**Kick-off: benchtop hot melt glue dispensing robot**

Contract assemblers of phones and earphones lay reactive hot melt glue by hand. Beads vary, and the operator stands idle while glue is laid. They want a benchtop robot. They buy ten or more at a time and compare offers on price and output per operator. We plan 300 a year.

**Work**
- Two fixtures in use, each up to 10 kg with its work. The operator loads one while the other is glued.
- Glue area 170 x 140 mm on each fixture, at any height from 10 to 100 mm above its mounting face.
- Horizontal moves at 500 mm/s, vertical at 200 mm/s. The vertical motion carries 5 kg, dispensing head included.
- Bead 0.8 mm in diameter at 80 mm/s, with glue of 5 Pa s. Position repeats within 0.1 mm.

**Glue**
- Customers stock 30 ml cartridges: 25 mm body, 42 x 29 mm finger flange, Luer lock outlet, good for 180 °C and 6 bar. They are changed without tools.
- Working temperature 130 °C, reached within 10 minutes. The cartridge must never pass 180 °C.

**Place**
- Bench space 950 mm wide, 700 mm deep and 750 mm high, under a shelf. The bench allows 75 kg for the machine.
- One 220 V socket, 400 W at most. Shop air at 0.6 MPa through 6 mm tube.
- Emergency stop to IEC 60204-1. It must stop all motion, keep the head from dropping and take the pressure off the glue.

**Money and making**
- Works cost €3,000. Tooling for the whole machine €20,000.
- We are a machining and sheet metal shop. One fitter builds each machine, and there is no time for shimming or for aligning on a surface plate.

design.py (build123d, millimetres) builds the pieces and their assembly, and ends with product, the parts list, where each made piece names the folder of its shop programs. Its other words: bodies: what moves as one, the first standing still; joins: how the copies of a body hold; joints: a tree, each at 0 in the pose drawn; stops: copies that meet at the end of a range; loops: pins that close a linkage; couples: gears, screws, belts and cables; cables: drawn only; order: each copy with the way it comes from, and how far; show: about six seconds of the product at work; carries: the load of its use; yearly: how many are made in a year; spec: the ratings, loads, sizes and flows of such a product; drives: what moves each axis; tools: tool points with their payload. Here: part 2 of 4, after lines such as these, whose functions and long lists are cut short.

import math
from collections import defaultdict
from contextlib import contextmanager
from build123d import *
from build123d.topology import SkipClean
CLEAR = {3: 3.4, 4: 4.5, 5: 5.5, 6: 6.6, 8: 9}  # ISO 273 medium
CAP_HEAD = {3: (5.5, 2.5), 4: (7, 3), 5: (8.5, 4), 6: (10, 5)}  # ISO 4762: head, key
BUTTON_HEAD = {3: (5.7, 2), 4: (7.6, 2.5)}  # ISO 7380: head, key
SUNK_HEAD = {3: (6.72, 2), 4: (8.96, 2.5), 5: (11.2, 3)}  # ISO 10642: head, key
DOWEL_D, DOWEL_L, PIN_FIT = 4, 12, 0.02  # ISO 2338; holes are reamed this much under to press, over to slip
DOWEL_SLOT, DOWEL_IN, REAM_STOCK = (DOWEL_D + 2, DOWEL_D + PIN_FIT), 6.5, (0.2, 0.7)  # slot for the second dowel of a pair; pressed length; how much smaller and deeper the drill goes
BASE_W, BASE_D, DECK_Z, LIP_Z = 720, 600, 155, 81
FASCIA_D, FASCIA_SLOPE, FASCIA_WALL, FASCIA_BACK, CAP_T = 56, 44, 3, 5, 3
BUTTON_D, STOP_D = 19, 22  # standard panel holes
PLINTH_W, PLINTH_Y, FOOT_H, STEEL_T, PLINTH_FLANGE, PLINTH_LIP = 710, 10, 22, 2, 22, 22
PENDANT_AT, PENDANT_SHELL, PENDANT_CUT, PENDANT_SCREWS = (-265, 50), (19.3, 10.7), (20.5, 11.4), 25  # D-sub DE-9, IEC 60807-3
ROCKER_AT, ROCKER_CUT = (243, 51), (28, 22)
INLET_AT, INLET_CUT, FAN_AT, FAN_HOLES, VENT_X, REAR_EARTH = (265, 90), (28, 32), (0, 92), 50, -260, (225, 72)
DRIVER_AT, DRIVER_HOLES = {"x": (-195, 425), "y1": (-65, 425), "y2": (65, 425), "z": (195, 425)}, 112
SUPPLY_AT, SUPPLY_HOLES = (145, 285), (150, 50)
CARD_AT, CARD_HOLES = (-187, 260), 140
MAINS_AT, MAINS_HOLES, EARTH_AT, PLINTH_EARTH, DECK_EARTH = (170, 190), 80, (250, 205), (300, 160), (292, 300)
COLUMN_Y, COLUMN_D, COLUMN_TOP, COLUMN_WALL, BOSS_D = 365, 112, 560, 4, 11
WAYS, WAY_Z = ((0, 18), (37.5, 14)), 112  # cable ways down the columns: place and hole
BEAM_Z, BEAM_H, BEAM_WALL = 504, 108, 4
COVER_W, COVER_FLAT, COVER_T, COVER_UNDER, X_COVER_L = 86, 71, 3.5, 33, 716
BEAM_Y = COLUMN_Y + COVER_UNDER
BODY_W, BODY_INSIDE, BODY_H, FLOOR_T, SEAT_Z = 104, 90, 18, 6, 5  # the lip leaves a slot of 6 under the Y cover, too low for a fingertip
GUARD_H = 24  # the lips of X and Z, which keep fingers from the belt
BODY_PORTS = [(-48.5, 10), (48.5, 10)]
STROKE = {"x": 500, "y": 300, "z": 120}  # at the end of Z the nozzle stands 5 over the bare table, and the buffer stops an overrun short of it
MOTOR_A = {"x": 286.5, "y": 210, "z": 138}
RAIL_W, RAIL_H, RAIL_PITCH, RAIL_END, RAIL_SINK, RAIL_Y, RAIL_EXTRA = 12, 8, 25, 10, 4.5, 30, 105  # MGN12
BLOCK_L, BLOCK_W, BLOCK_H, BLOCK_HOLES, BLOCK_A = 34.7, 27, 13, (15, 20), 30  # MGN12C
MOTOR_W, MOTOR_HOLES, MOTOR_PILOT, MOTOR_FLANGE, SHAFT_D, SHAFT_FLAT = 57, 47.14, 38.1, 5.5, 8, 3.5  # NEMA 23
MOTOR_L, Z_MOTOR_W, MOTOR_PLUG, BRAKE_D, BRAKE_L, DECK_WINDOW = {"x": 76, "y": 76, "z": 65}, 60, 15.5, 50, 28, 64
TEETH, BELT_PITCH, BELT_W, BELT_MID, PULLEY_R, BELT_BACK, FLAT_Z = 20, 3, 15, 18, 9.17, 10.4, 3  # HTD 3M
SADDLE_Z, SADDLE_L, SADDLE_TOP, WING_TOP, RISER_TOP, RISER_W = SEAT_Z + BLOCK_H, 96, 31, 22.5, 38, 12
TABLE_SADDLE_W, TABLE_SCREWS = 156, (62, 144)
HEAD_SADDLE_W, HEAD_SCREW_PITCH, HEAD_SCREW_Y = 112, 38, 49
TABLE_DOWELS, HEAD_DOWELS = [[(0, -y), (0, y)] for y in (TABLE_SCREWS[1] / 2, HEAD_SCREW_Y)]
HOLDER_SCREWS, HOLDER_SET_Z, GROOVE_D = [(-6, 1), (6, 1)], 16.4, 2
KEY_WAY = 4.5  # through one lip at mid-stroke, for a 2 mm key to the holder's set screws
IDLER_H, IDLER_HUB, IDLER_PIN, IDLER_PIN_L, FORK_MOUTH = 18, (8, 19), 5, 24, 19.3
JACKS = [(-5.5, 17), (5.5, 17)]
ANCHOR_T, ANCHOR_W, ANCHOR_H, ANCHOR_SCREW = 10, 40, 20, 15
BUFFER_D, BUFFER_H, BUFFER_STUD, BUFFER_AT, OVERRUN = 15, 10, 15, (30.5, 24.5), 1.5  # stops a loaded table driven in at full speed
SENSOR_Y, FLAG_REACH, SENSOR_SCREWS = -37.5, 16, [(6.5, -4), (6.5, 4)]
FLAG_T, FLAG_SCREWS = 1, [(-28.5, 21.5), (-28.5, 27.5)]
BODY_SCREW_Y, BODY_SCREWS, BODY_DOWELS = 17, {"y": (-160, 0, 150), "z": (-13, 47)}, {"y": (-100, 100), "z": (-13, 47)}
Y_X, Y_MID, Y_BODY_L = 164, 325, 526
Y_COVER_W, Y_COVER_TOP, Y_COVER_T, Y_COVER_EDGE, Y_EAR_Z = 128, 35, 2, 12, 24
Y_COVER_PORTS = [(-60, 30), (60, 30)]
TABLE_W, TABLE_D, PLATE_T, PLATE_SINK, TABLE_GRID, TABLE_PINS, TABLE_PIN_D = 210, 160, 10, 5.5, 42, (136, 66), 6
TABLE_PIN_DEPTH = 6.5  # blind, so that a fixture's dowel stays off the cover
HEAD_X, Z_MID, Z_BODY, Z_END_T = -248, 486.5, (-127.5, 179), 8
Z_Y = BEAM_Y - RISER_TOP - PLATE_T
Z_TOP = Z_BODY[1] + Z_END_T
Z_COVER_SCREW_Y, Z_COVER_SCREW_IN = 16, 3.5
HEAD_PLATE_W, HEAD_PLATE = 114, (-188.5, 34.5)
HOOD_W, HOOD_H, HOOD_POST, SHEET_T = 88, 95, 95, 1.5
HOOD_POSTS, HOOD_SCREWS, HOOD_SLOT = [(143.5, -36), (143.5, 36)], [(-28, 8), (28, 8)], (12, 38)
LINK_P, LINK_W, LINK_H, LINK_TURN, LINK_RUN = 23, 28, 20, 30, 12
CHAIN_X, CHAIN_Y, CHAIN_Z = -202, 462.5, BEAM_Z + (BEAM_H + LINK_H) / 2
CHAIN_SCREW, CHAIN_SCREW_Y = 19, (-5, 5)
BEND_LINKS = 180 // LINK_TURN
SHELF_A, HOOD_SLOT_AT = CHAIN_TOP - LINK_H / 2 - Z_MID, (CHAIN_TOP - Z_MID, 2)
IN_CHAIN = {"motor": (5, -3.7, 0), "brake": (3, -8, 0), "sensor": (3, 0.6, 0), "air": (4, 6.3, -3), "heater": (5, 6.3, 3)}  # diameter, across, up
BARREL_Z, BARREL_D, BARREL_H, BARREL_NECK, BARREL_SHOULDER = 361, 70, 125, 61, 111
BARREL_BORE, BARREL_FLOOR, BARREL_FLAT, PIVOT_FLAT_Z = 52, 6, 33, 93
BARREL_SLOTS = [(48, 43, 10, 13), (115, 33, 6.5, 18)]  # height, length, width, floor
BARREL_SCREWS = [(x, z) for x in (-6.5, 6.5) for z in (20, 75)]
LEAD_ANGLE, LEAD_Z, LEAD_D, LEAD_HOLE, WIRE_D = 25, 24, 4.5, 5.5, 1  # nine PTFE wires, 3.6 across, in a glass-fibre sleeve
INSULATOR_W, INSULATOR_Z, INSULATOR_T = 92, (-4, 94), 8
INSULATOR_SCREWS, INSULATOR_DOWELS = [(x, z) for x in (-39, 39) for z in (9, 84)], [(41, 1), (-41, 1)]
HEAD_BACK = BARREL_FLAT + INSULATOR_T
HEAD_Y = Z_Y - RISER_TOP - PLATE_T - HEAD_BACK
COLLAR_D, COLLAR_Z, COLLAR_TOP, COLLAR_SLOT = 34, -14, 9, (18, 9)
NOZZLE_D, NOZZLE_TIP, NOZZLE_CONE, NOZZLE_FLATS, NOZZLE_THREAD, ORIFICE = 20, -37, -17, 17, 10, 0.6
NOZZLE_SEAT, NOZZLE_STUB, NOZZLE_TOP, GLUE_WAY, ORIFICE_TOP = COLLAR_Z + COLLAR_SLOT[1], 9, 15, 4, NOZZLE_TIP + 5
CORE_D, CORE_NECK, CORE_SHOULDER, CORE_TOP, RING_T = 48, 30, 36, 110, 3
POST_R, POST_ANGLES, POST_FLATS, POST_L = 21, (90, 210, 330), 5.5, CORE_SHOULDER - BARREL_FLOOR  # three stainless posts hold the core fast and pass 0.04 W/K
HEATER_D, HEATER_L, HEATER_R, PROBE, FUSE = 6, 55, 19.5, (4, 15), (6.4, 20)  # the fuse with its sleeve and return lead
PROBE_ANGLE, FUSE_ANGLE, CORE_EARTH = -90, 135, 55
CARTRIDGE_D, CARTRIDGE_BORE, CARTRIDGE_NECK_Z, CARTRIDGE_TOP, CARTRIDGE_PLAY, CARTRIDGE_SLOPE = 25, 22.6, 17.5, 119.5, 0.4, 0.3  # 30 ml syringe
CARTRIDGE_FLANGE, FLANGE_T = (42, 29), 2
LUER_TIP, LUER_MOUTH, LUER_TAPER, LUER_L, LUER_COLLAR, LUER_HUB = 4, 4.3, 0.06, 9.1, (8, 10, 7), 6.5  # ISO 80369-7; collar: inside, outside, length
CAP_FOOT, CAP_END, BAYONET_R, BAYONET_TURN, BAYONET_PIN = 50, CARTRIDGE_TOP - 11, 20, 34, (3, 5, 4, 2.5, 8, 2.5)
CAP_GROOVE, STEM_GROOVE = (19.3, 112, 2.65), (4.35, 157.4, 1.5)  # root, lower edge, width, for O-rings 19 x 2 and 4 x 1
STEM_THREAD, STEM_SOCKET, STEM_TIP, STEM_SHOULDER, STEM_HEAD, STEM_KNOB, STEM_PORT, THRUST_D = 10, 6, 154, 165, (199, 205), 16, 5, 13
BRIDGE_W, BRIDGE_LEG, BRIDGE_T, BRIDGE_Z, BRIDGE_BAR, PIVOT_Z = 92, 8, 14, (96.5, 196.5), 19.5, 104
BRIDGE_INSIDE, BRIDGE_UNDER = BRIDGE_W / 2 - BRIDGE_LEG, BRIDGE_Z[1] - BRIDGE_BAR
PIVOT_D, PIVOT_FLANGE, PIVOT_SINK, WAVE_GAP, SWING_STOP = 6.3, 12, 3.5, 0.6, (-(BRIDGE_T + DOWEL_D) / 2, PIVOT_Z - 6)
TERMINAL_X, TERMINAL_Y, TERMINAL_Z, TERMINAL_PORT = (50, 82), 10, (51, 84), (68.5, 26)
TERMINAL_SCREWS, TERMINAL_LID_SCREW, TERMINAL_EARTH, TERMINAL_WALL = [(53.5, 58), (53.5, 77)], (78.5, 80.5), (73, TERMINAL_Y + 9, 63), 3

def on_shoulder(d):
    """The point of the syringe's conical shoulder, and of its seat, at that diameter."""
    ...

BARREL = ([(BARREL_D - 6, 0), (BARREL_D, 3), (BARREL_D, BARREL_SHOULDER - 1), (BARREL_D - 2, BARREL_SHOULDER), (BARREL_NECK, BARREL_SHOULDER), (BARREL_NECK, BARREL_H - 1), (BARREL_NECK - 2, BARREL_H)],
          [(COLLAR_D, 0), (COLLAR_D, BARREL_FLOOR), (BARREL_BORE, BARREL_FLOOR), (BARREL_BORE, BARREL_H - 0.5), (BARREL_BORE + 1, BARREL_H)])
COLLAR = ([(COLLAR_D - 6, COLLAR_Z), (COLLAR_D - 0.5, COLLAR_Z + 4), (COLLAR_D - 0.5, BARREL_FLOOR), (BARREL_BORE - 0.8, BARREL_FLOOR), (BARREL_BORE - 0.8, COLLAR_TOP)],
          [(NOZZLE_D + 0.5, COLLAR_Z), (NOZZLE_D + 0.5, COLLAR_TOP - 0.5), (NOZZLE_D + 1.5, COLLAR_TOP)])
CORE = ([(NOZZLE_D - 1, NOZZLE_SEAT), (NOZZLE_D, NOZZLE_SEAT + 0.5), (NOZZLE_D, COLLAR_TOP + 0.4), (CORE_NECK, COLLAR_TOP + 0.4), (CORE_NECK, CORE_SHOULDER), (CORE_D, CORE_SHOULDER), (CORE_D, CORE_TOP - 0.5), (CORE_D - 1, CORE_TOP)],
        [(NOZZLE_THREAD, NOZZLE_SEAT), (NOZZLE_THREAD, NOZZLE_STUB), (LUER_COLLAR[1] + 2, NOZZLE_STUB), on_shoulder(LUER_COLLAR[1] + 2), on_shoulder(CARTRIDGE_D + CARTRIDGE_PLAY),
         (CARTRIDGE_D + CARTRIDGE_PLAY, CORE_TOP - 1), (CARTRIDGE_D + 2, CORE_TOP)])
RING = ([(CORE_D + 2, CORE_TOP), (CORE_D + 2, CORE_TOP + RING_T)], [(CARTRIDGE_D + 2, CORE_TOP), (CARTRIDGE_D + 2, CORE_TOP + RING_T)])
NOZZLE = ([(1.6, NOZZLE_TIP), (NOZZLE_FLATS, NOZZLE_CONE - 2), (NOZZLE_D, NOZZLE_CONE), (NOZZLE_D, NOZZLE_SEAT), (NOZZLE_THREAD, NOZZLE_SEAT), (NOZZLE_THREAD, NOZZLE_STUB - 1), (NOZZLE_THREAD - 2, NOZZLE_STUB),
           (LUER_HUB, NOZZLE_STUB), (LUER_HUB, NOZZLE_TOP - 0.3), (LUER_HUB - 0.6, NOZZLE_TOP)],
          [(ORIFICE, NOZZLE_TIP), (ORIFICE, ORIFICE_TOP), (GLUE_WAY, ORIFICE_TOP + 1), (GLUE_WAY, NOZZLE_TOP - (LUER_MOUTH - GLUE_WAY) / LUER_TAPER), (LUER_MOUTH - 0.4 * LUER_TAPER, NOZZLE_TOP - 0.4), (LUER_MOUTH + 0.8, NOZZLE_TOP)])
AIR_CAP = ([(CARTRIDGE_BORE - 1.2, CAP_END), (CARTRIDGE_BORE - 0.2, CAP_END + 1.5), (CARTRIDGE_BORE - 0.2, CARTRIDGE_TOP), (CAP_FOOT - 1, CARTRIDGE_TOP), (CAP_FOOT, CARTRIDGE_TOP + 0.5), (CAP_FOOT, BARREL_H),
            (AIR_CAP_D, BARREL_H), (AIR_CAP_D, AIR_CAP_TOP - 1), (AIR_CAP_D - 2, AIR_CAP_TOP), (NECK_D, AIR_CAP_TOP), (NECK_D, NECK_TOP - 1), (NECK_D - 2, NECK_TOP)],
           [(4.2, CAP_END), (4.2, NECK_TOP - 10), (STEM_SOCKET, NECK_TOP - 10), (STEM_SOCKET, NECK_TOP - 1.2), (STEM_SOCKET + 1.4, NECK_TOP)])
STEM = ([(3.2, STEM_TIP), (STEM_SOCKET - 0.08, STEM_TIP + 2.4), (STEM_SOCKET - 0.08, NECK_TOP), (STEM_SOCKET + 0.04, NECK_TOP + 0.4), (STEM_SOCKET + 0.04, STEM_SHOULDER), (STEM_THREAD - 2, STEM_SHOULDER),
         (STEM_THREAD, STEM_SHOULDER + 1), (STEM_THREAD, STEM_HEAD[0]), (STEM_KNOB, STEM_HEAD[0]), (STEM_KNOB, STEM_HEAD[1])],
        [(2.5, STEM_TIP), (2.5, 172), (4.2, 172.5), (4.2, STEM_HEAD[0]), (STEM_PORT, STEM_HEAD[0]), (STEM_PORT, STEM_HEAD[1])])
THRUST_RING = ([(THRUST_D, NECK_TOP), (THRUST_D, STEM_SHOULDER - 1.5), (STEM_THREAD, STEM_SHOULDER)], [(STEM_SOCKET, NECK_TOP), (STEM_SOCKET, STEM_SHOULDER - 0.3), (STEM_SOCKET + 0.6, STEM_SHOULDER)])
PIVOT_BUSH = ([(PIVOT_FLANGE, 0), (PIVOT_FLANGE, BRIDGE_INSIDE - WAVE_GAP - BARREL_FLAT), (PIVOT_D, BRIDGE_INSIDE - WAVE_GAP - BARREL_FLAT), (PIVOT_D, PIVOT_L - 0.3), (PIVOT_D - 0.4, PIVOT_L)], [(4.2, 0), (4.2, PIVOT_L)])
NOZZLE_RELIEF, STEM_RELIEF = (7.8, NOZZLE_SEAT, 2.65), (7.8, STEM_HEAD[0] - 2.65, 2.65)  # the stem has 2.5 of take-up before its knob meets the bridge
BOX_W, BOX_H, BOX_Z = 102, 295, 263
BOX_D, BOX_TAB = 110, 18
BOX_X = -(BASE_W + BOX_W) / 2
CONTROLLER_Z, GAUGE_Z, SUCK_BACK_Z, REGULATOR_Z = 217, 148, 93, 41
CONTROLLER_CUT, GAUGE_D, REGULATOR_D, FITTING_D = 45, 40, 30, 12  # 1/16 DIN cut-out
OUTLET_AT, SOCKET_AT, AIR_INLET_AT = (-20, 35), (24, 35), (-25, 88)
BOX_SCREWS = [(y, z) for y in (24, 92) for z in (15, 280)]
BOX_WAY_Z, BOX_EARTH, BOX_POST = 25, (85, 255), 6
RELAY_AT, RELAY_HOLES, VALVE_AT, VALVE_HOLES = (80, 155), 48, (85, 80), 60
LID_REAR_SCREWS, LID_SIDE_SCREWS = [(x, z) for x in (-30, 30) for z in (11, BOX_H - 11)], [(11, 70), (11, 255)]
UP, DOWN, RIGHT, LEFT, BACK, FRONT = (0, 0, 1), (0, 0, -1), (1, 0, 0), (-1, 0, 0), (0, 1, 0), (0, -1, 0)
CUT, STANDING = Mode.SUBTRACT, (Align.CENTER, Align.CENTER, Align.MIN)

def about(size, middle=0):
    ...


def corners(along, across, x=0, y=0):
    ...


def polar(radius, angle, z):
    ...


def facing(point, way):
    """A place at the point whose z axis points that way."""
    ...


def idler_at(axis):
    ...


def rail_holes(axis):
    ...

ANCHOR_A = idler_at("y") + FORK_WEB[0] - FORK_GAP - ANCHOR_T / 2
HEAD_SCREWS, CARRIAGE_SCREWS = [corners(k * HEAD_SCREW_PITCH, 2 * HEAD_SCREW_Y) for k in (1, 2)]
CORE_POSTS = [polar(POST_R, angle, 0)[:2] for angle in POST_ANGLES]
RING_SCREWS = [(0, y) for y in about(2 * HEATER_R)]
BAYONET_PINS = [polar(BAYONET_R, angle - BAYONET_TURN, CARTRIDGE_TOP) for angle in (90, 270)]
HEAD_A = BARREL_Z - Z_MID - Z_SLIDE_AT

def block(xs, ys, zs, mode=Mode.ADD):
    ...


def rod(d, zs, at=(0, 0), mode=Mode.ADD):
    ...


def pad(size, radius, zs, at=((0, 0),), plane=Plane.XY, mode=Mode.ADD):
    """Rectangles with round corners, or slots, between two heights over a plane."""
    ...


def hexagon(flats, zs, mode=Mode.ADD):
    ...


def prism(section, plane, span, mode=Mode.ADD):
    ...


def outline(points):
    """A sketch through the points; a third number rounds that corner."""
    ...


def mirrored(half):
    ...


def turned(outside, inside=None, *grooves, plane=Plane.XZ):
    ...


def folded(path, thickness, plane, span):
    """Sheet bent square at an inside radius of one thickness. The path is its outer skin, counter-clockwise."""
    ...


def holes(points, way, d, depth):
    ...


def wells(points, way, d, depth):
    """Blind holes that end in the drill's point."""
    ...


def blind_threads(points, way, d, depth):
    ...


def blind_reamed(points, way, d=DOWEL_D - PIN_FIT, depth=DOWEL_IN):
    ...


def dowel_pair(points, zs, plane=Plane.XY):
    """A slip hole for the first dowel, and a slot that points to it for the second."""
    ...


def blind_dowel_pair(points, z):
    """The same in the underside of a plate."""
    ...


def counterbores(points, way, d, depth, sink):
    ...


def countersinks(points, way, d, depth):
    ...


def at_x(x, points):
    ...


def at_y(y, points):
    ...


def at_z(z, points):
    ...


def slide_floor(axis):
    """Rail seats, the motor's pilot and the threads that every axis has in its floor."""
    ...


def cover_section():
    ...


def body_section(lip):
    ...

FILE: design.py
def make_home_flag():
    blade = about(FLAG_T, SENSOR_Y)
    with BuildPart() as flag:
        folded([(0, -23), (0, blade[0]), (FLAG_REACH + 1, blade[0])], FLAG_T, Plane.XY, (SADDLE_Z + 0.3, SADDLE_TOP - 0.3))
        block((6, FLAG_REACH + 1), blade, (SADDLE_Z - 4, SADDLE_Z + 1))
        holes(at_x(0, FLAG_SCREWS), RIGHT, CLEAR[3], FLAG_T)
    return flag.part


# ---- Y modules
def make_y_body():
    with BuildPart() as body:
        prism(body_section(BODY_H), Plane.YZ, about(Y_BODY_L))
        slide_floor("y")
        block(about(KEY_WAY), (BODY_INSIDE / 2, BODY_W / 2), about(KEY_WAY, HOLDER_SET_Z), CUT)  # a notch, as this lip is too low for a hole
        holes([(ANCHOR_A, y, 0) for y in about(2 * ANCHOR_SCREW)], UP, 4, FLOOR_T)
        for side in (-1, 1):
            blind_threads(at_x(side * Y_BODY_L / 2, BODY_PORTS), (-side, 0, 0), 3, 8)
    return body.part


def y_cover_section():
    edge = Y_COVER_W / 2
    return mirrored([(edge - Y_COVER_EDGE, Y_COVER_TOP - Y_COVER_T, 1), (edge - Y_COVER_EDGE, Y_EAR_Z, 1), (edge, Y_EAR_Z, 1), (edge, Y_COVER_TOP, 1.5)])


def make_y_cover():
    with BuildPart() as cover:
        prism(y_cover_section(), Plane.YZ, about(Y_BODY_L))
        for side in (-1, 1):
            blind_threads(at_x(side * Y_BODY_L / 2, Y_COVER_PORTS), (-side, 0, 0), 3, 8)
    return cover.part


def make_y_end_plate():
    with BuildPart() as plate:
        prism(mirrored([(BODY_W / 2 + 0.5, 0), (BODY_W / 2 + 0.5, Y_EAR_Z, 4), (Y_COVER_W / 2, Y_EAR_Z, 1.5), (Y_COVER_W / 2, Y_COVER_TOP, 1.5)]), Plane.YZ, about(CAP_T))
        holes(at_x(-CAP_T / 2, BODY_PORTS + Y_COVER_PORTS), RIGHT, CLEAR[3], CAP_T)
    return plate.part


def make_fixture_plate():
    with BuildPart() as plate:
        pad((TABLE_D, TABLE_W), 2, (0, PLATE_T))
        counterbores(at_z(PLATE_T, corners(*TABLE_SCREWS)), DOWN, 5, PLATE_T, PLATE_SINK)
        with GridLocations(TABLE_GRID, TABLE_GRID, 4, 5):
            Hole(4 / 2)  # M4, for the fixtures
        blind_reamed(at_z(PLATE_T, corners(*TABLE_PINS)), DOWN, TABLE_PIN_D + PIN_FIT, TABLE_PIN_DEPTH)
        blind_dowel_pair(TABLE_DOWELS, 0)
    return plate.part


# ---- Z module
def make_carriage_plate():
    shift = Z_MID - BEAM_Z
    with BuildPart() as plate:
        pad((HEAD_SADDLE_W, BODY_W), 2, (-PLATE_T, 0))
        counterbores(at_z(0, [p[::-1] for p in CARRIAGE_SCREWS]), DOWN, 5, PLATE_T, PLATE_SINK)
        holes([(a + shift, y, 0) for a in BODY_SCREWS["z"] for y in about(2 * BODY_SCREW_Y)], DOWN, 5, PLATE_T)
        holes([(a + shift, 0, 0) for a in BODY_DOWELS["z"]], DOWN, DOWEL_D - PIN_FIT, PLATE_T)
        blind_dowel_pair([p[::-1] for p in HEAD_DOWELS], -PLATE_T)
    return plate.part


def make_z_body():
    with BuildPart() as body:
        prism(body_section(GUARD_H), Plane.YZ, Z_BODY)
        slide_floor("z")
        holes([(0, BODY_INSIDE / 2, HOLDER_SET_Z)], BACK, KEY_WAY, (BODY_W - BODY_INSIDE) / 2)
        holes(at_z(0, HOOD_POSTS), UP, 4, FLOOR_T)
        for end, way in zip(Z_BODY, (RIGHT, LEFT)):
            blind_threads(at_x(end, BODY_PORTS), way, 3, 9)
    return body.part


def z_end_plate(side):
    with BuildPart() as plate:
        prism(mirrored([(BODY_W / 2 + 1, 0, 1), (BODY_W / 2 + 1, GUARD_H, 3), (COVER_W / 2, COVER_UNDER)]), Plane.YZ, sorted((0, side * Z_END_T)))
        countersinks(at_x(side * Z_END_T, BODY_PORTS), (-side, 0, 0), 3, Z_END_T)
        blind_threads([(side * Z_COVER_SCREW_IN, y, COVER_UNDER) for y in about(2 * Z_COVER_SCREW_Y)], DOWN, 3, 8)
        if side > 0:
            holes(at_x(0, HOOD_SCREWS), RIGHT, 3, Z_END_T)
        else:
            holes(at_x(0, JACKS), LEFT, CLEAR[4], Z_END_T)
            holes([(0, *BUFFER_AT)], LEFT, 4, Z_END_T)
    return plate.part


def make_z_top_plate():
    return z_end_plate(1)


def make_z_bottom_plate():
    return z_end_plate(-1)


def z_cover_screws():
    return [(a, y, COVER_UNDER + COVER_T) for a in (Z_BODY[0] - Z_COVER_SCREW_IN, Z_BODY[1] + Z_COVER_SCREW_IN) for y in about(2 * Z_COVER_SCREW_Y)]


def make_z_cover():
    with BuildPart() as cover:
        prism(cover_section(), Plane.YZ, (Z_BODY[0] - Z_END_T, Z_TOP))
        countersinks(z_cover_screws(), DOWN, 3, COVER_T)
    return cover.part


def make_z_motor_cover():
    top, back, bend = Z_TOP + SHEET_T, -HOOD_POST - SHEET_T, 2 * SHEET_T
    with BuildPart() as hood:
        folded([(top - HOOD_H, -HOOD_W / 2), (top, -HOOD_W / 2), (top, HOOD_W / 2), (top - HOOD_H, HOOD_W / 2)], SHEET_T, Plane.XY, (back + bend, -0.3))
        folded([(top - HOOD_H, back), (top, back), (top, -0.3)], SHEET_T, Plane.XZ, about(HOOD_W - 2 * bend))
        block((top - HOOD_H, top - bend - 1), about(HOOD_W), (back, -HOOD_POST))
        block((Z_TOP, top), about(COVER_FLAT), (-1, BODY_H))
        pad(HOOD_SLOT, HOOD_SLOT[0] / 2, (back, -HOOD_POST), [HOOD_SLOT_AT], mode=CUT)  # the leads from the chain
        holes(at_z(back, HOOD_POSTS), UP, CLEAR[4] + 0.3, SHEET_T)
        holes(at_x(top, HOOD_SCREWS), LEFT, CLEAR[3] + 0.3, SHEET_T)
    return hood.part


def make_chain_bracket():
    back = -HOOD_POST - SHEET_T
    with BuildPart() as bracket:
        folded([(SHELF_A, back - LINK_W - 2), (SHELF_A, back), (HOOD_POSTS[0][0] - 8, back)], STEEL_T, Plane.XZ, about(HOOD_W))
        holes(at_z(back, HOOD_POSTS), DOWN, CLEAR[4], STEEL_T)
        holes([(SHELF_A, HEAD_X - chain_pins()[-1][0] + CHAIN_SCREW, Z_Y - CHAIN_Y + y) for y in CHAIN_SCREW_Y], LEFT, 4.2, STEEL_T)  # clinch nuts M3
    return bracket.part


# ---- Head
def make_head_plate():
    with BuildPart() as plate:
        pad((HEAD_PLATE[1] - HEAD_PLATE[0], HEAD_PLATE_W), 2, (0, PLATE_T), [(sum(HEAD_PLATE) / 2, 0)])
        counterbores(at_z(PLATE_T, HEAD_SCREWS), DOWN, 5, PLATE_T, PLATE_SINK)
        blind_dowel_pair(HEAD_DOWELS, 0)
        blind_reamed([(HEAD_A + z, -x, PLATE_T) for x, z in INSULATOR_DOWELS], DOWN)
        holes([(HEAD_A + z, -x, 0) for x, z in INSULATOR_SCREWS], UP, 4, PLATE_T)
        holes([(HEAD_A + z, -x, 0) for x, z in TERMINAL_SCREWS], UP, CLEAR[3], PLATE_T)
    return plate.part


def make_insulating_plate():
    with BuildPart() as plate:
        pad((INSULATOR_W, INSULATOR_Z[1] - INSULATOR_Z[0]), 2, (-HEAD_BACK, -BARREL_FLAT), [(0, sum(INSULATOR_Z) / 2)], Plane.XZ)
        countersinks(at_y(HEAD_BACK, BARREL_SCREWS), FRONT, 4, INSULATOR_T)
        holes(at_y(HEAD_BACK, INSULATOR_SCREWS), FRONT, CLEAR[4], INSULATOR_T)
        dowel_pair(INSULATOR_DOWELS, (-HEAD_BACK, -BARREL_FLAT), Plane.XZ)
    return plate.part


def make_barrel():
    with BuildPart() as barrel, SkipClean():
        turned(*BARREL, plane=Plane((0, 0, 0), x_dir=FRONT, z_dir=LEFT))
        block(about(BARREL_D), (BARREL_FLAT, BARREL_D), (0, BARREL_H), CUT)
        for z, length, width, floor in BARREL_SLOTS:
            pad((length, width), width / 2, (floor, BARREL_D), [(0, z)], Plane.XZ, CUT)
        holes(at_y(BARREL_FLAT, BARREL_SCREWS), FRONT, 4, 10)
        countersinks(at_z(0, CORE_POSTS), UP, 3, BARREL_FLOOR)
        for side in (-1, 1):
            block((side * BARREL_FLAT, side * BARREL_D), about(BARREL_D), (PIVOT_FLAT_Z, BARREL_H), CUT)
            holes([(side * BARREL_FLAT, 0, PIVOT_Z)], (-side, 0, 0), 4, 10)
            holes([(side * BARREL_FLAT, *SWING_STOP)], (-side, 0, 0), DOWEL_D - PIN_FIT, 12)
        holes([(0, 0, LEAD_Z)], polar(1, LEAD_ANGLE, 0), LEAD_HOLE, BARREL_D)
    return barrel.part


def make_nozzle_collar():
    with BuildPart() as collar:
        turned(*COLLAR)
        block(about(COLLAR_SLOT[0]), about(COLLAR_D), (COLLAR_Z, COLLAR_Z + COLLAR_SLOT[1]), CUT)
        holes(at_z(COLLAR_TOP, CORE_POSTS), DOWN, POST_FLATS + 1.3, COLLAR_TOP - BARREL_FLOOR)
    return collar.part


def make_heater_core():
    with BuildPart() as core:
        turned(*CORE)
        holes([(x, 0, CORE_TOP) for x in about(2 * HEATER_R)], DOWN, HEATER_D + 0.1, HEATER_L)
        holes([(x, 0, CORE_SHOULDER) for x in about(2 * HEATER_R)], UP, PROBE[0] + 0.1, CORE_TOP - CORE_SHOULDER - HEATER_L)  # the heaters' leads
        for angle, (d, length) in ((PROBE_ANGLE, PROBE), (FUSE_ANGLE, FUSE)):
            wells([polar(HEATER_R, angle, CORE_SHOULDER)], UP, d + 0.1, length)
        blind_threads(at_z(CORE_SHOULDER, CORE_POSTS), UP, 3, 7)
        blind_threads(at_z(CORE_TOP, RING_SCREWS), DOWN, 3, 8)
        blind_threads([polar(HEATER_R, CORE_EARTH, CORE_SHOULDER)], UP, 3, 7)
    return core.part


def make_core_ring():
    with BuildPart() as ring:
        turned(*RING)
        countersinks(at_z(CORE_TOP + RING_T, RING_SCREWS), DOWN, 3, RING_T)
    return ring.part


def make_nozzle():
    with BuildPart() as nozzle:
        turned(*NOZZLE, NOZZLE_RELIEF)
        for side in (-1, 1):
            block((side * NOZZLE_FLATS / 2, side * NOZZLE_D), about(NOZZLE_D), (NOZZLE_TIP, NOZZLE_SEAT), CUT)
    return nozzle.part


def make_air_cap():
    with BuildPart() as cap:
        turned(*AIR_CAP, CAP_GROOVE)
        holes(BAYONET_PINS, UP, BAYONET_PIN[0], BARREL_H - CARTRIDGE_TOP)
    return cap.part


def make_clamp_stem():
    with BuildPart() as stem:
        turned(*STEM, STEM_GROOVE, STEM_RELIEF)
    return stem.part


def make_thrust_ring():
    with BuildPart() as ring:
        turned(*THRUST_RING)
    return ring.part


def make_pivot_bush():
    with BuildPart() as bush:
        turned(*PIVOT_BUSH)
    return bush.part


def make_bridge():
    low, top = BRIDGE_Z
    with BuildPart() as bridge:
        prism(mirrored([(BRIDGE_INSIDE, BRIDGE_UNDER, 3.5), (BRIDGE_INSIDE, low, 1), (BRIDGE_W / 2, low, 1), (BRIDGE_W / 2, top, 2)]), Plane.XZ, about(BRIDGE_T))
        rod(STEM_THREAD, (BRIDGE_UNDER, top), mode=CUT)
        for side in (-1, 1):
            for d, depth in ((PIVOT_D + 0.1, BRIDGE_LEG), (BUTTON_HEAD[4][0] + 0.6, PIVOT_SINK)):
                holes([(side * BRIDGE_W / 2, 0, PIVOT_Z)], (-side, 0, 0), d, depth)
    return bridge.part


def make_terminal_housing():
    back = HEAD_BACK - SHEET_T
    with BuildPart() as housing:
        pad((TERMINAL_X[1] - TERMINAL_X[0], TERMINAL_Z[1] - TERMINAL_Z[0]), 1, (-back, -TERMINAL_Y), [(sum(TERMINAL_X) / 2, sum(TERMINAL_Z) / 2)], Plane.XZ)
        pad((21, 24), 5.5, (-back, -TERMINAL_EARTH[1]), [(TERMINAL_PORT[0], TERMINAL_Z[0] + 15)], Plane.XZ, CUT)
        holes([(*TERMINAL_PORT, TERMINAL_Z[1])], DOWN, FITTING_D, 8)
        holes([(*TERMINAL_PORT, TERMINAL_Z[0])], UP, LEAD_HOLE, 8)
        blind_threads(at_y(back, [*TERMINAL_SCREWS, TERMINAL_LID_SCREW]), FRONT, 3, 7)
        blind_threads([TERMINAL_EARTH], FRONT, 3, 6)
    return housing.part


def make_terminal_lid():
    with BuildPart() as lid:
        pad((TERMINAL_X[1] - TERMINAL_X[0], TERMINAL_Z[1] - TERMINAL_Z[0]), 1, (-HEAD_BACK, SHEET_T - HEAD_BACK), [(sum(TERMINAL_X) / 2, sum(TERMINAL_Z) / 2)], Plane.XZ)
        holes(at_y(HEAD_BACK, [*TERMINAL_SCREWS, TERMINAL_LID_SCREW]), FRONT, CLEAR[3], SHEET_T)
    return lid.part


# ---- Side box
def make_side_box():
    left, right, back, bend = SHEET_T - BOX_W / 2, BOX_W / 2, BOX_D - SHEET_T, 2 * SHEET_T
    with BuildPart() as box:
        folded([(left, BOX_TAB), (left, 0), (right, 0), (right, back - 0.3)], SHEET_T, Plane.XY, (bend, BOX_H - bend))
        folded([(back, BOX_H - BOX_TAB), (back, BOX_H), (0, BOX_H), (0, 0), (back, 0), (back, BOX_TAB)], SHEET_T, Plane.YZ, (left + bend, right - bend))
        for z in (0, BOX_H - SHEET_T):
            block((left + 0.3, right - SHEET_T - 0.3), (bend + 1, back - bend - 1), (z, z + SHEET_T))
        block(about(CONTROLLER_CUT), (0, SHEET_T), about(CONTROLLER_CUT, CONTROLLER_Z), CUT)
        for z, d in ((GAUGE_Z, GAUGE_D), (SUCK_BACK_Z, FITTING_D), (REGULATOR_Z, REGULATOR_D)):
            holes([(0, 0, z)], BACK, d + 0.4, SHEET_T)
        holes([(*OUTLET_AT, BOX_H), (*SOCKET_AT, BOX_H), (*AIR_INLET_AT, SHEET_T)], DOWN, FITTING_D + 0.4, SHEET_T)
        holes(at_x(right, BOX_SCREWS), LEFT, CLEAR[4], SHEET_T)
        holes([(right, COLUMN_D / 2 + WAYS[0][0], BOX_WAY_Z)], LEFT, WAYS[0][1] + 4, SHEET_T)
        holes([(right, *BOX_EARTH)], LEFT, 4, SHEET_T)  # clinch stud M4
        holes(at_x(right, box_posts()) + at_x(left + SHEET_T, LID_SIDE_SCREWS), LEFT, 4.2, SHEET_T)  # clinch standoffs and nuts M3
        holes(at_y(back, LID_REAR_SCREWS), FRONT, 4.2, SHEET_T)
    return box.part


def box_posts():
    return [(y, z) for (y, mid), span in ((RELAY_AT, RELAY_HOLES), (VALVE_AT, VALVE_HOLES)) for z in about(span, mid)]


def make_side_box_lid():
    with BuildPart() as lid:
        folded([(BOX_W / 2, BOX_D), (-BOX_W / 2, BOX_D), (-BOX_W / 2, 0)], SHEET_T, Plane.XY, (0, BOX_H))
        holes(at_y(BOX_D, LID_REAR_SCREWS), FRONT, CLEAR[3] + 0.4, SHEET_T)
        holes(at_x(-BOX_W / 2, LID_SIDE_SCREWS), RIGHT, CLEAR[3] + 0.4, SHEET_T)
        pad((50, 3), 1.5, (-BOX_D, SHEET_T - BOX_D), [(0, z + 7 * k) for z in (45, 225) for k in range(4)], Plane.XZ, CUT)  # vents
    return lid.part


# ---- Bought: fasteners
def make_cap_screw(d, length):
    head, key = CAP_HEAD[d]
    with BuildPart() as screw:
        turned([(d, -length), (d, 0), (head, 0), (head, d)])
        hexagon(key, (0.45 * d, d), CUT)
    return screw.part


def make_button_screw(d, length):
    head, key = BUTTON_HEAD[d]
    with BuildPart() as screw:
        turned([(d, -length), (d, 0), (head, 0), (head, 0.15 * d), (d, 0.55 * d)])
        hexagon(key, (0.2 * d, d), CUT)
    return screw.part


def make_countersunk_screw(d, length):
    head, key = SUNK_HEAD[d]
    with BuildPart() as screw:
        turned([(d, -length), (d, (d - head) / 2), (head, 0)])
        hexagon(key, (-0.44 * d, 0), CUT)
    return screw.part


def make_set_screw(d, length):
    with BuildPart() as screw:
        rod(d, (-length, 0))
        hexagon(d / 2, (-d / 2, 0), CUT)
    return screw.part


def make_shoulder_screw(d, length, shoulder, grip, head, height):
    with BuildPart() as screw:
        turned([(d, -length), (d, 0), (shoulder, 0), (shoulder, grip), (head, grip), (head, grip + height)])
        hexagon(BUTTON_HEAD[d][1], (grip + height / 3, grip + height), CUT)
    return screw.part


def make_nut(d, flats, height):
    with BuildPart() as nut:
        hexagon(flats, (0, height))
        Hole(d / 2)
    return nut.part


def make_ring(bore, outside, height):
    with BuildPart() as ring:
        rod(outside, (0, height))
        Hole(bore / 2)
    return ring.part


def make_pin(d, length):
    with BuildPart() as pin:
        rod(d, (0, length))
        chamfer(pin.edges().filter_by(GeomType.CIRCLE), d / 10)
    return pin.part


def make_clinch_nut(d, shank, outside):
    with BuildPart() as nut:
        turned([(shank, -0.9), (shank, 0), (outside, 0), (outside, d / 2)], [(d, -0.9), (d, d / 2)])
    return nut.part


def make_hexagon_post(d, flats, length, stud):
    with BuildPart() as post:
        hexagon(flats, (0, length))
        rod(d, (-stud, 0))
        rod(d, (max(1, length - 10), length), mode=CUT)
    return post.part


def make_o_ring(bore, cord):
    with BuildPart() as ring:
        Torus((bore + cord) / 2, cord / 2)
    return ring.part


def make_buffer():
    with BuildPart() as buffer:
        turned([(4, -BUFFER_STUD), (4, 0), (BUFFER_D, 0), (BUFFER_D, BUFFER_H - 1), (BUFFER_D - 2, BUFFER_H)])
    return buffer.part


def make_foot():
    with BuildPart() as foot:
        turned([(34, -FOOT_H), (40, 0), (8, 0), (8, 12)])
    return foot.part


def make_grommet(hole, wall):
    with BuildPart() as grommet:
        turned([(hole + 2, -wall - 1), (hole + 2, -wall), (hole, -wall), (hole, 0), (hole + 2, 0), (hole + 2, 1)], [(hole, -wall - 1), (hole - 1.3, -wall), (hole - 1.3, 0), (hole, 1)])
    return grommet.part


def make_oval_grommet():
    with BuildPart() as grommet:
        for more, zs, mode in ((0, (0, SHEET_T), Mode.ADD), (2, (-1, 0), Mode.ADD), (2, (SHEET_T, SHEET_T + 1), Mode.ADD), (-2, (-1, SHEET_T + 1), CUT)):
            pad([size + more for size in HOOD_SLOT], (HOOD_SLOT[0] + more) / 2, zs, mode=mode)
    return grommet.part


# ---- Bought: guides and drives
def make_rail(axis):
    with BuildPart() as rail:
        side = RAIL_W / 2
        prism(mirrored([(side - 0.4, 0), (side, 0.4), (side, 4.5), (side - 1, 5.5), (side, 6.5), (side, RAIL_H)]), Plane.YZ, about(STROKE[axis] + RAIL_EXTRA))
        holes([(a, 0, RAIL_H) for a in rail_holes(axis)], DOWN, 3.5, RAIL_H)
        holes([(a, 0, RAIL_H) for a in rail_holes(axis)], DOWN, 6, RAIL_SINK)
    return rail.part

def make_rail_block():
    with BuildPart() as carriage:
        side = RAIL_W / 2 + 0.03
        block(about(21.7), about(BLOCK_W), (3, BLOCK_H))
        block(about(BLOCK_L), about(BLOCK_W - 1), (3, BLOCK_H - 0.5))  # return caps with their wipers
        prism(mirrored([(side, 0), (side, 4.5), (side - 1, 5.5), (side, 6.5), (side, RAIL_H + 0.1)]), Plane.YZ, about(BLOCK_L), CUT)
        holes(at_z(BLOCK_H, corners(*BLOCK_HOLES)), DOWN, 3, 4)
    return carriage.part


def make_stepper_stator(length, width=MOTOR_W):
    with BuildPart() as stator:
        pad((width, width), 4, (-length, 0))
        pad((20, 20), 4, (-length, -MOTOR_FLANGE), corners(MOTOR_W, MOTOR_W), mode=CUT)
        turned([(MOTOR_PILOT, 0), (MOTOR_PILOT, 1.1), (MOTOR_PILOT - 1, 1.6)])
        block((width / 2, width / 2 + 8), about(16), about(12, MOTOR_PLUG - length))  # keyed socket
        holes(at_z(0, corners(MOTOR_HOLES, MOTOR_HOLES)), DOWN, CLEAR[4], MOTOR_FLANGE)
        rod(35.4, (10 - length, -10), mode=CUT)
        rod(SHAFT_D + 0.04, (-length, 1.6), mode=CUT)
    return stator.part


def make_stepper_rotor(length, tail=-1):
    with BuildPart() as rotor:
        rod(SHAFT_D, (-length - tail, 24))
        rod(35, (10.1 - length, -10.1))
        block((SHAFT_FLAT, SHAFT_D), about(SHAFT_D), (FLAT_Z, 24), CUT)
    return rotor.part


def make_z_brake():
    with BuildPart() as brake:
        turned([(BRAKE_D - 2, -BRAKE_L), (BRAKE_D, 1 - BRAKE_L), (BRAKE_D, 0)])
        rod(SHAFT_D + 0.04, (-26, 0), mode=CUT)
    return brake.part


def toothed_wheel():
    low, high = about(IDLER_H, BELT_MID)
    rod(2 * PULLEY_R, (low, high))
    with Locations((0, 0, BELT_MID)), PolarLocations(PULLEY_R - 0.25, TEETH):
        Cylinder(0.95, IDLER_H, mode=CUT)
    for flange in ((low, low + 1), (high - 1, high)):
        rod(23, flange)


def make_drive_pulley():
    with BuildPart() as pulley:
        toothed_wheel()
        rod(14, (FLAT_Z, BELT_MID))
        Hole(SHAFT_D / 2)
        block((SHAFT_FLAT, SHAFT_D / 2 + 1), about(SHAFT_D), (FLAT_Z, BELT_MID + IDLER_H / 2))  # the bore's flat stops on the end of the shaft's
        holes([(0, 0, BELT_MID)], RIGHT, 4, 10)
        holes([(0, 0, BELT_MID)], BACK, 4, 10)
    return pulley.part


def make_idler_pulley():
    with BuildPart() as idler:
        toothed_wheel()
        Hole(IDLER_HUB[0] / 2 + 0.02)
    return idler.part


def make_belt(axis):
    span, middle = MOTOR_A[axis] - idler_at(axis), [((MOTOR_A[axis] + idler_at(axis)) / 2, 0)]
    with BuildPart() as belt:
        for radius, mode in ((BELT_BACK, Mode.ADD), (PULLEY_R, CUT)):
            pad((span + 2 * radius, 2 * radius), radius, about(BELT_W, BELT_MID), middle, mode=mode)
    return belt.part


def make_home_sensor():
    with BuildPart() as sensor:
        block((-3, 10), about(13.4), (0, 3))
        block(about(6), about(13.4), (0, 12))
        block(about(6), about(6), (6, 12), CUT)
        holes(at_z(0, SENSOR_SCREWS), UP, 3.2, 3)
    return sensor.part


def chain_cheeks(eyes, pins):
    """Side plates of a link: eyes at its origin, pins one pitch on."""
    radius, edge = LINK_H / 2, LINK_W / 2
    near, far = radius + 0.3, LINK_P - radius - 0.3
    for side in (-1, 1):
        outer, inner = sorted((side * (edge - 2), side * edge)), sorted((side * (edge - 4), side * (edge - 2.2)))
        block((near, far), (side * (edge - 4.5), side * edge), about(LINK_H))
        if eyes:
            prism(outline([(-radius, -radius, radius - 0.1), (far, -radius), (far, radius), (-radius, radius, radius - 0.1)]), Plane.XZ, outer)
            holes([(0, -side * edge, 0)], (0, side, 0), 6.2, 2)
        if pins:
            prism(outline([(near, -radius), (LINK_P + radius, -radius, radius - 0.1), (LINK_P + radius, radius, radius - 0.1), (near, radius)]), Plane.XZ, inner)
            with Locations(facing((LINK_P, -side * edge, 0), (0, side, 0))):
                Cylinder(3, 3, align=STANDING)


def make_chain_link():
    with BuildPart() as link:
        for side in (-1, 1):
            block((4, LINK_P - 4), about(LINK_W - 8.4), (side * (LINK_H / 2 - 2), side * LINK_H / 2))
        chain_cheeks(True, True)
    return link.part


def make_chain_end(moving):
    screw, side = (CHAIN_SCREW, 1) if moving else (LINK_P - CHAIN_SCREW, -1)
    with BuildPart() as end:
        block((4, LINK_P + 1) if moving else (-1, LINK_P - 4), about(LINK_W - 8.4), (side * (LINK_H / 2 - 2), side * LINK_H / 2))
        chain_cheeks(moving, not moving)
        holes([(screw, y, -LINK_H / 2) for y in CHAIN_SCREW_Y], UP, CLEAR[3], LINK_H)
    return end.part


def make_strain_relief():
    start = LINK_P - LINK_H / 2 - 0.3
    with BuildPart() as insert:
        block((start, start + 3), about(LINK_W - 8), about(LINK_H - 4))
        for d, across, up in IN_CHAIN.values():
            holes([(start, across, up)], RIGHT, d - 0.3, 3)
    return insert.part


# ---- Bought: electrics and pneumatics. Panel parts have the panel's face at z = 0 and their body below it
def unit_foot(span, depth):
    block(about(span + 9), about(depth), (0, 3))
    holes([(x, 0, 0) for x in about(span)], UP, CLEAR[4], 3)


def make_stepper_driver():
    with BuildPart() as driver:
        unit_foot(DRIVER_HOLES, 76)
        block(about(100), about(76), (3, 34))
        pad((100, 3), 1, (28, 34), [(0, 7 * k) for k in range(5)], mode=CUT)
        for xs in ((-48, -18), (0, 48)):
            block(xs, (-48, -38), (6, 20))  # plug-in terminals
    return driver.part


def make_power_supply():
    with BuildPart() as supply:
        block(about(215), about(115), (0, 30))
        block((-107.5, -92), about(115), (20, 30), CUT)  # terminal strip
        rod(56, (29, 30), (50, 0), CUT)
        holes(at_z(0, corners(*SUPPLY_HOLES)), UP, 4, 5)
    return supply.part


def make_motion_card():
    with BuildPart() as card:
        unit_foot(CARD_HOLES, 90)
        block(about(128), about(90), (3, 28))
        block(about(120), about(110), (6, 20))  # plug-in terminals
    return card.part


def make_mains_terminal():
    with BuildPart() as strip:
        unit_foot(MAINS_HOLES, 22)
        block(about(68), about(22), (3, 20))
    return strip.part


def make_fan():
    with BuildPart() as fan:
        pad((60, 60), 4, (0, 15))
        rod(57, (0, 15), mode=CUT)
        rod(26, (1, 15))
        block(about(58), about(4), (13, 15))
        with Locations((0, 0, 7)), PolarLocations(19.5, 7):
            Box(16, 13, 1, rotation=(35, 0, 0))
        holes(at_z(0, corners(FAN_HOLES, FAN_HOLES)), UP, 4.3, 15)
    return fan.part


def snap_in_body(cut, depth, panel):
    """A body that fills its cut-out, with a sprung barb on each side behind the panel."""
    side = cut[0] / 2 - 0.1
    pad((cut[0] - 0.2, cut[1] - 0.2), 1, (-depth, 0))
    prism(mirrored([(side, -panel - 6), (side + 0.6, -panel)]), Plane.XZ, about(8))


def make_mains_inlet():
    with BuildPart() as inlet:
        snap_in_body(INLET_CUT, 45, STEEL_T)
        pad((32, 36), 2, (0, 2.5))
        prism(mirrored([(12, -5), (12, 6), (7, 11)]), Plane.XY, (-14, 2.5), CUT)  # IEC 60320 C14
        pad((2, 4), 0.5, (-14, -2), [(-7, 1), (7, 1), (0, 5)])
    return inlet.part


def make_mains_switch():
    with BuildPart() as switch:
        snap_in_body(ROCKER_CUT, 24, STEEL_T)
        pad((33, 29), 1, (0, 2.5))
        block(about(22), about(19), (0, 2.5), CUT)
    return switch.part


def make_mains_rocker():
    with BuildPart() as rocker:
        prism(outline([(-11, 0), (11, 0), (11, 3), (0, 4), (-10, 8)]), Plane.XZ, about(19))
    return rocker.part


def make_pendant_socket():
    with BuildPart() as socket:
        pad(PENDANT_SHELL, 2, (-10, 0))
        pad((31, 12.5), 1.5, (0, 1))
        prism(mirrored([(7.3, -4, 2), (8.7, 4, 2)]), Plane.XY, (1, 7))
        holes([(2.77 * k / 2, 1.42 * (-1) ** k, 7) for k in range(-4, 5)], DOWN, 1.1, 5)
        holes([(x, 0, 0) for x in about(PENDANT_SCREWS)], UP, 3.2, 1)
    return socket.part


def make_push_button():
    with BuildPart() as button:
        turned([(14, -30), (14, -18), (BUTTON_D, -18), (BUTTON_D, 0), (23, 0), (23, 0.8), (19, 2)])
        rod(17, (0.5, 2), mode=CUT)
        rod(13, (0.5, 2))
    return button.part


def make_button_lens():
    with BuildPart() as lens:
        turned([(17, 0.5), (17, 2)], [(13, 0.5), (13, 2)])
    return lens.part


def make_plain_button():
    with BuildPart() as button:
        add(make_push_button())
        rod(16, (0.5, 2.5))
    return button.part


def make_stop_switch():
    with BuildPart() as switch:
        turned([(20, -38), (20, -14), (STOP_D, -14), (STOP_D, 0), (28, 0), (28, 4), (22, 8)])
    return switch.part


def make_stop_mushroom():
    with BuildPart() as head:
        turned([(18, 8), (18, 13), (32, 15), (32, 24)])
        fillet(head.edges().sort_by(Axis.Z)[-1], 5)
    return head.part


def make_temperature_controller():
    with BuildPart() as controller:
        snap_in_body((CONTROLLER_CUT, CONTROLLER_CUT), 60, SHEET_T)
        pad((48, 48), 1.5, (0, 7))
        pad((40, 27), 1, (6.4, 7), [(0, 7)], mode=CUT)  # display
        pad((26, 10), 0.5, (6, 7), [(2, 1), (2, 13)], mode=CUT)  # its rows for the set and the actual value
        pad((8, 6), 1.5, (7, 7.8), [(10 * k - 15, -15) for k in range(4)])  # keys
    return controller.part


def make_pressure_gauge():
    with BuildPart() as gauge:
        turned([(10, -32), (10, -18), (GAUGE_D, -18), (GAUGE_D, 0), (44, 0), (44, 5), (41, 7)])
        rod(35, (2, 7), mode=CUT)
        for seat in ((2, 3), (5.5, 6.5)):
            rod(37, seat, mode=CUT)
    return gauge.part


def make_gauge_dial():
    with BuildPart() as dial:
        rod(37, (2, 3))
        with Locations((0, 0, 3)), PolarLocations(15, 11, -45, 297):
            Box(4, 0.7, 0.6, mode=CUT)
        rod(4, (3, 4.5))
        with Locations(Location(polar(5, 45, 4), (0, 0, 45))):
            Box(19, 1, 0.5)
    return dial.part


def make_gauge_window():
    with BuildPart() as window:
        rod(37, (5.5, 6.5))
    return window.part


def make_regulator():
    with BuildPart() as regulator:
        pad((40, 40), 4, (-40, -SHEET_T))
        turned([(REGULATOR_D, -SHEET_T), (REGULATOR_D, 8), (28, 8), (27, 28), (24, 30)])
        with Locations((0, 0, 21)), PolarLocations(14.3, 12):
            Cylinder(1.3, 18, mode=CUT)
    return regulator.part


def make_suck_back_valve():
    with BuildPart() as valve:
        pad((18, 18), 2, (-28, -SHEET_T))
        turned([(FITTING_D, -SHEET_T), (FITTING_D, 7), (5, 7), (5, 13), (11, 13), (11, 19), (9, 20)])
    return valve.part


def make_air_filter():
    with BuildPart() as bowl:
        turned([(10, -48), (10, -40), (22, -38), (22, -SHEET_T), (FITTING_D, -SHEET_T), (FITTING_D, 10)], [(2.5, -48), (2.5, -2), (6, -2), (6, 10)])
    return bowl.part


def make_tube_bulkhead():
    with BuildPart() as union:
        hexagon(14, (0, 3))
        rod(FITTING_D, (-14, 0))
        rod(9, (3, 6))
        Hole(2.5 / 2)
    return union.part


def make_heater_socket():
    with BuildPart() as socket:
        turned([(FITTING_D, -8), (FITTING_D, 0), (16, 0), (16, 2), (FITTING_D, 2), (FITTING_D, 9)])
    return socket.part


def make_heater_plug():
    with BuildPart() as plug:
        turned([(15, 3), (15, 12), (12, 12), (13, 24), (10, 28), (10, 34)])
        rod(FITTING_D, (3, 9), mode=CUT)
        pad((15, 5), 1, (29, 34))  # cord grip
    return plug.part


def make_heater_relay():
    with BuildPart() as relay:
        block(about(44), about(RELAY_HOLES + 10), (0, 3))
        block(about(44), about(RELAY_HOLES - 9), (3, 24))
        holes([(0, y, 0) for y in about(RELAY_HOLES)], UP, CLEAR[3], 3)
    return relay.part


def make_solenoid_valve():
    with BuildPart() as valve:
        block(about(22), about(VALVE_HOLES + 8), (0, 3))
        block(about(22), (0, 25), (3, 24))
        pad((22, 24), 4, (3, 28), [(0, -13)])  # coil
        holes([(0, y, 0) for y in about(VALVE_HOLES)], UP, CLEAR[3], 3)
    return valve.part


def make_air_elbow():
    with BuildPart() as elbow:
        hexagon(9, (0, 3))
        turned([(STEM_PORT, -4), (STEM_PORT, 3), (12, 3), (14, 8), (14, 17), (20, 18), (20, 23), (18, 24)])
        with Locations(facing((0, 0, 12), LEFT)):
            Cylinder(4.5, 14, align=STANDING)
        rod(2.5, (-4, 13.5), mode=CUT)
        holes([(0, 0, 12)], LEFT, 2.4, 14)
    return elbow.part


def make_glue_cartridge():
    (inside, outside, length), neck = LUER_COLLAR, CARTRIDGE_NECK_Z
    with BuildPart() as cartridge:
        pad(CARTRIDGE_FLANGE, 8, (CARTRIDGE_TOP - FLANGE_T, CARTRIDGE_TOP))
        rod(CARTRIDGE_BORE, (CARTRIDGE_TOP - FLANGE_T, CARTRIDGE_TOP), mode=CUT)
        turned([(LUER_TIP, neck - LUER_L), (LUER_TIP + LUER_TAPER * LUER_L, neck), (inside, neck), (inside, neck - length), (outside, neck - length), (outside, neck), on_shoulder(CARTRIDGE_D), (CARTRIDGE_D, CARTRIDGE_TOP)],
               [(2.4, neck - LUER_L), (2.4, neck + 1.5), (9, neck + 1.5), (CARTRIDGE_BORE, neck + 5.5), (CARTRIDGE_BORE, CARTRIDGE_TOP)])
    return cartridge.part


def make_cartridge_piston():
    with BuildPart() as piston:
        turned([(9, 93), (CARTRIDGE_BORE, 97), (CARTRIDGE_BORE, 106)])
        rod(CARTRIDGE_BORE - 2, (99, 106), mode=CUT)
    return piston.part


# ---- The chain's path
def chain_headings():
    # Fixed end, lower run, bend, upper run, moving end; the last two links take all of the upper run's camber
    return [0] * (LINK_RUN + 1) + [k * LINK_TURN for k in range(1, BEND_LINKS)] + [180] * (LINK_RUN - 2) + [174, 186, 180]


def chain_pins():
    pins = [(CHAIN_X - LINK_P, CHAIN_Z)]
    for heading in chain_headings()[:-1]:
        dx, dz, _ = polar(LINK_P, heading, 0)
        pins.append((pins[-1][0] + dx, pins[-1][1] + dz))
    return pins


# ---- Putting it together: each call places copies on a body and adds a step to the order
places, bodies, order = defaultdict(list), defaultdict(list), []
joins, joints, stops, couples, drives, loops = [], [], [], [], [], []
HERE = Location()
Y_FRAMES = [Location((x, Y_MID, DECK_Z), (0, 0, 90)) for x in (-Y_X, Y_X)]
X_FRAME = Location(Plane((0, BEAM_Y, BEAM_Z), x_dir=LEFT, z_dir=FRONT))
Z_FRAME = Location(Plane((HEAD_X, Z_Y, Z_MID), x_dir=UP, z_dir=FRONT))
HEAD, BOX = Pos(HEAD_X, HEAD_Y, BARREL_Z), Pos(BOX_X, COLUMN_Y, BOX_Z)
LINKS = [Location((x, CHAIN_Y, z), (0, -heading, 0)) for (x, z), heading in zip(chain_pins(), chain_headings())]
LINK_BODIES = ["frame"] * (LINK_RUN + 1) + [f"chain {k}" for k in range(1, BEND_LINKS + LINK_RUN)] + ["x carriage"]


def spot(frame, point=(0, 0, 0)):
    return [round(v, 3) for v in (frame * Pos(*point)).position]


def toward(frame, way):
    return [round(v, 6) for v in ((frame * Pos(*way)).position - frame.position).normalized()]


def copy(piece, body, place):
    places[piece].append(place)
    bodies[body].append(f"{piece}-{len(places[piece])}")
    return bodies[body][-1]


def step(names, way, travel=60):
    order.append({"put": names, "from": list(way), "travel": travel})


def put(piece, body, place, way=UP, travel=60):
    """One copy, brought in from that way of its own frame."""
    name = copy(piece, body, place)
    step([name], toward(place, way), travel)
    return name


def put_unit(pieces, body, place, way=UP, travel=80):
    names = [copy(piece, body, place) for piece in pieces]
    step(names, toward(place, way), travel)
    return names[0]


def fasten(piece, body, frame, points, way, pressed_in=None):
    """Screws, nuts or pins at the points of a frame, their heads toward that way."""
    names = [copy(piece, body, frame * facing(p, way)) for p in points]
    step(names, toward(frame, way), 40)
    joins.extend([name, pressed_in, "press"] for name in names if pressed_in)
    return names


@contextmanager
def aside(name, way, travel=150):
    """What is put in here is built on the bench and brought in as one."""
    first = len(order)
    yield
    order[first:] = [{"group": name, "steps": order[first:]}]
    step([f"@{name}"], way, travel)


def fit_earth(place, sheet, thickness):
    fasten("Earth stud", "frame", place, [(0, 0, 0)], UP, sheet)
    put("Earth lug", "frame", place * Pos(0, 0, thickness))
    put("Nut M4", "frame", place * Pos(0, 0, thickness + 1))


def screw_lug(lug, screw, body, place):
    put(lug, body, place)
    put(screw, body, place * Pos(0, 0, 1))


def fit_grommet(d, wall, point, way):
    fasten(f"Grommet {d}x{wall}", "frame", HERE, [point], way)


def fit_dowels(body, frame, points, way, seat):
    """Dowels pressed into a face of the seat that looks that way."""
    fasten("Dowel 4x12", body, frame, [Vector(p) - Vector(way) * DOWEL_IN for p in points], way, seat)


def fit_body(piece, axis, body, frame, seat):
    fit_dowels(body, frame, [(a, 0, 0) for a in BODY_DOWELS[axis]], UP, seat)
    put(piece, body, frame)
    fasten("Countersunk screw M5x16", body, frame, [(a, y, FLOOR_T) for a in BODY_SCREWS[axis] for y in about(2 * BODY_SCREW_Y)], UP)
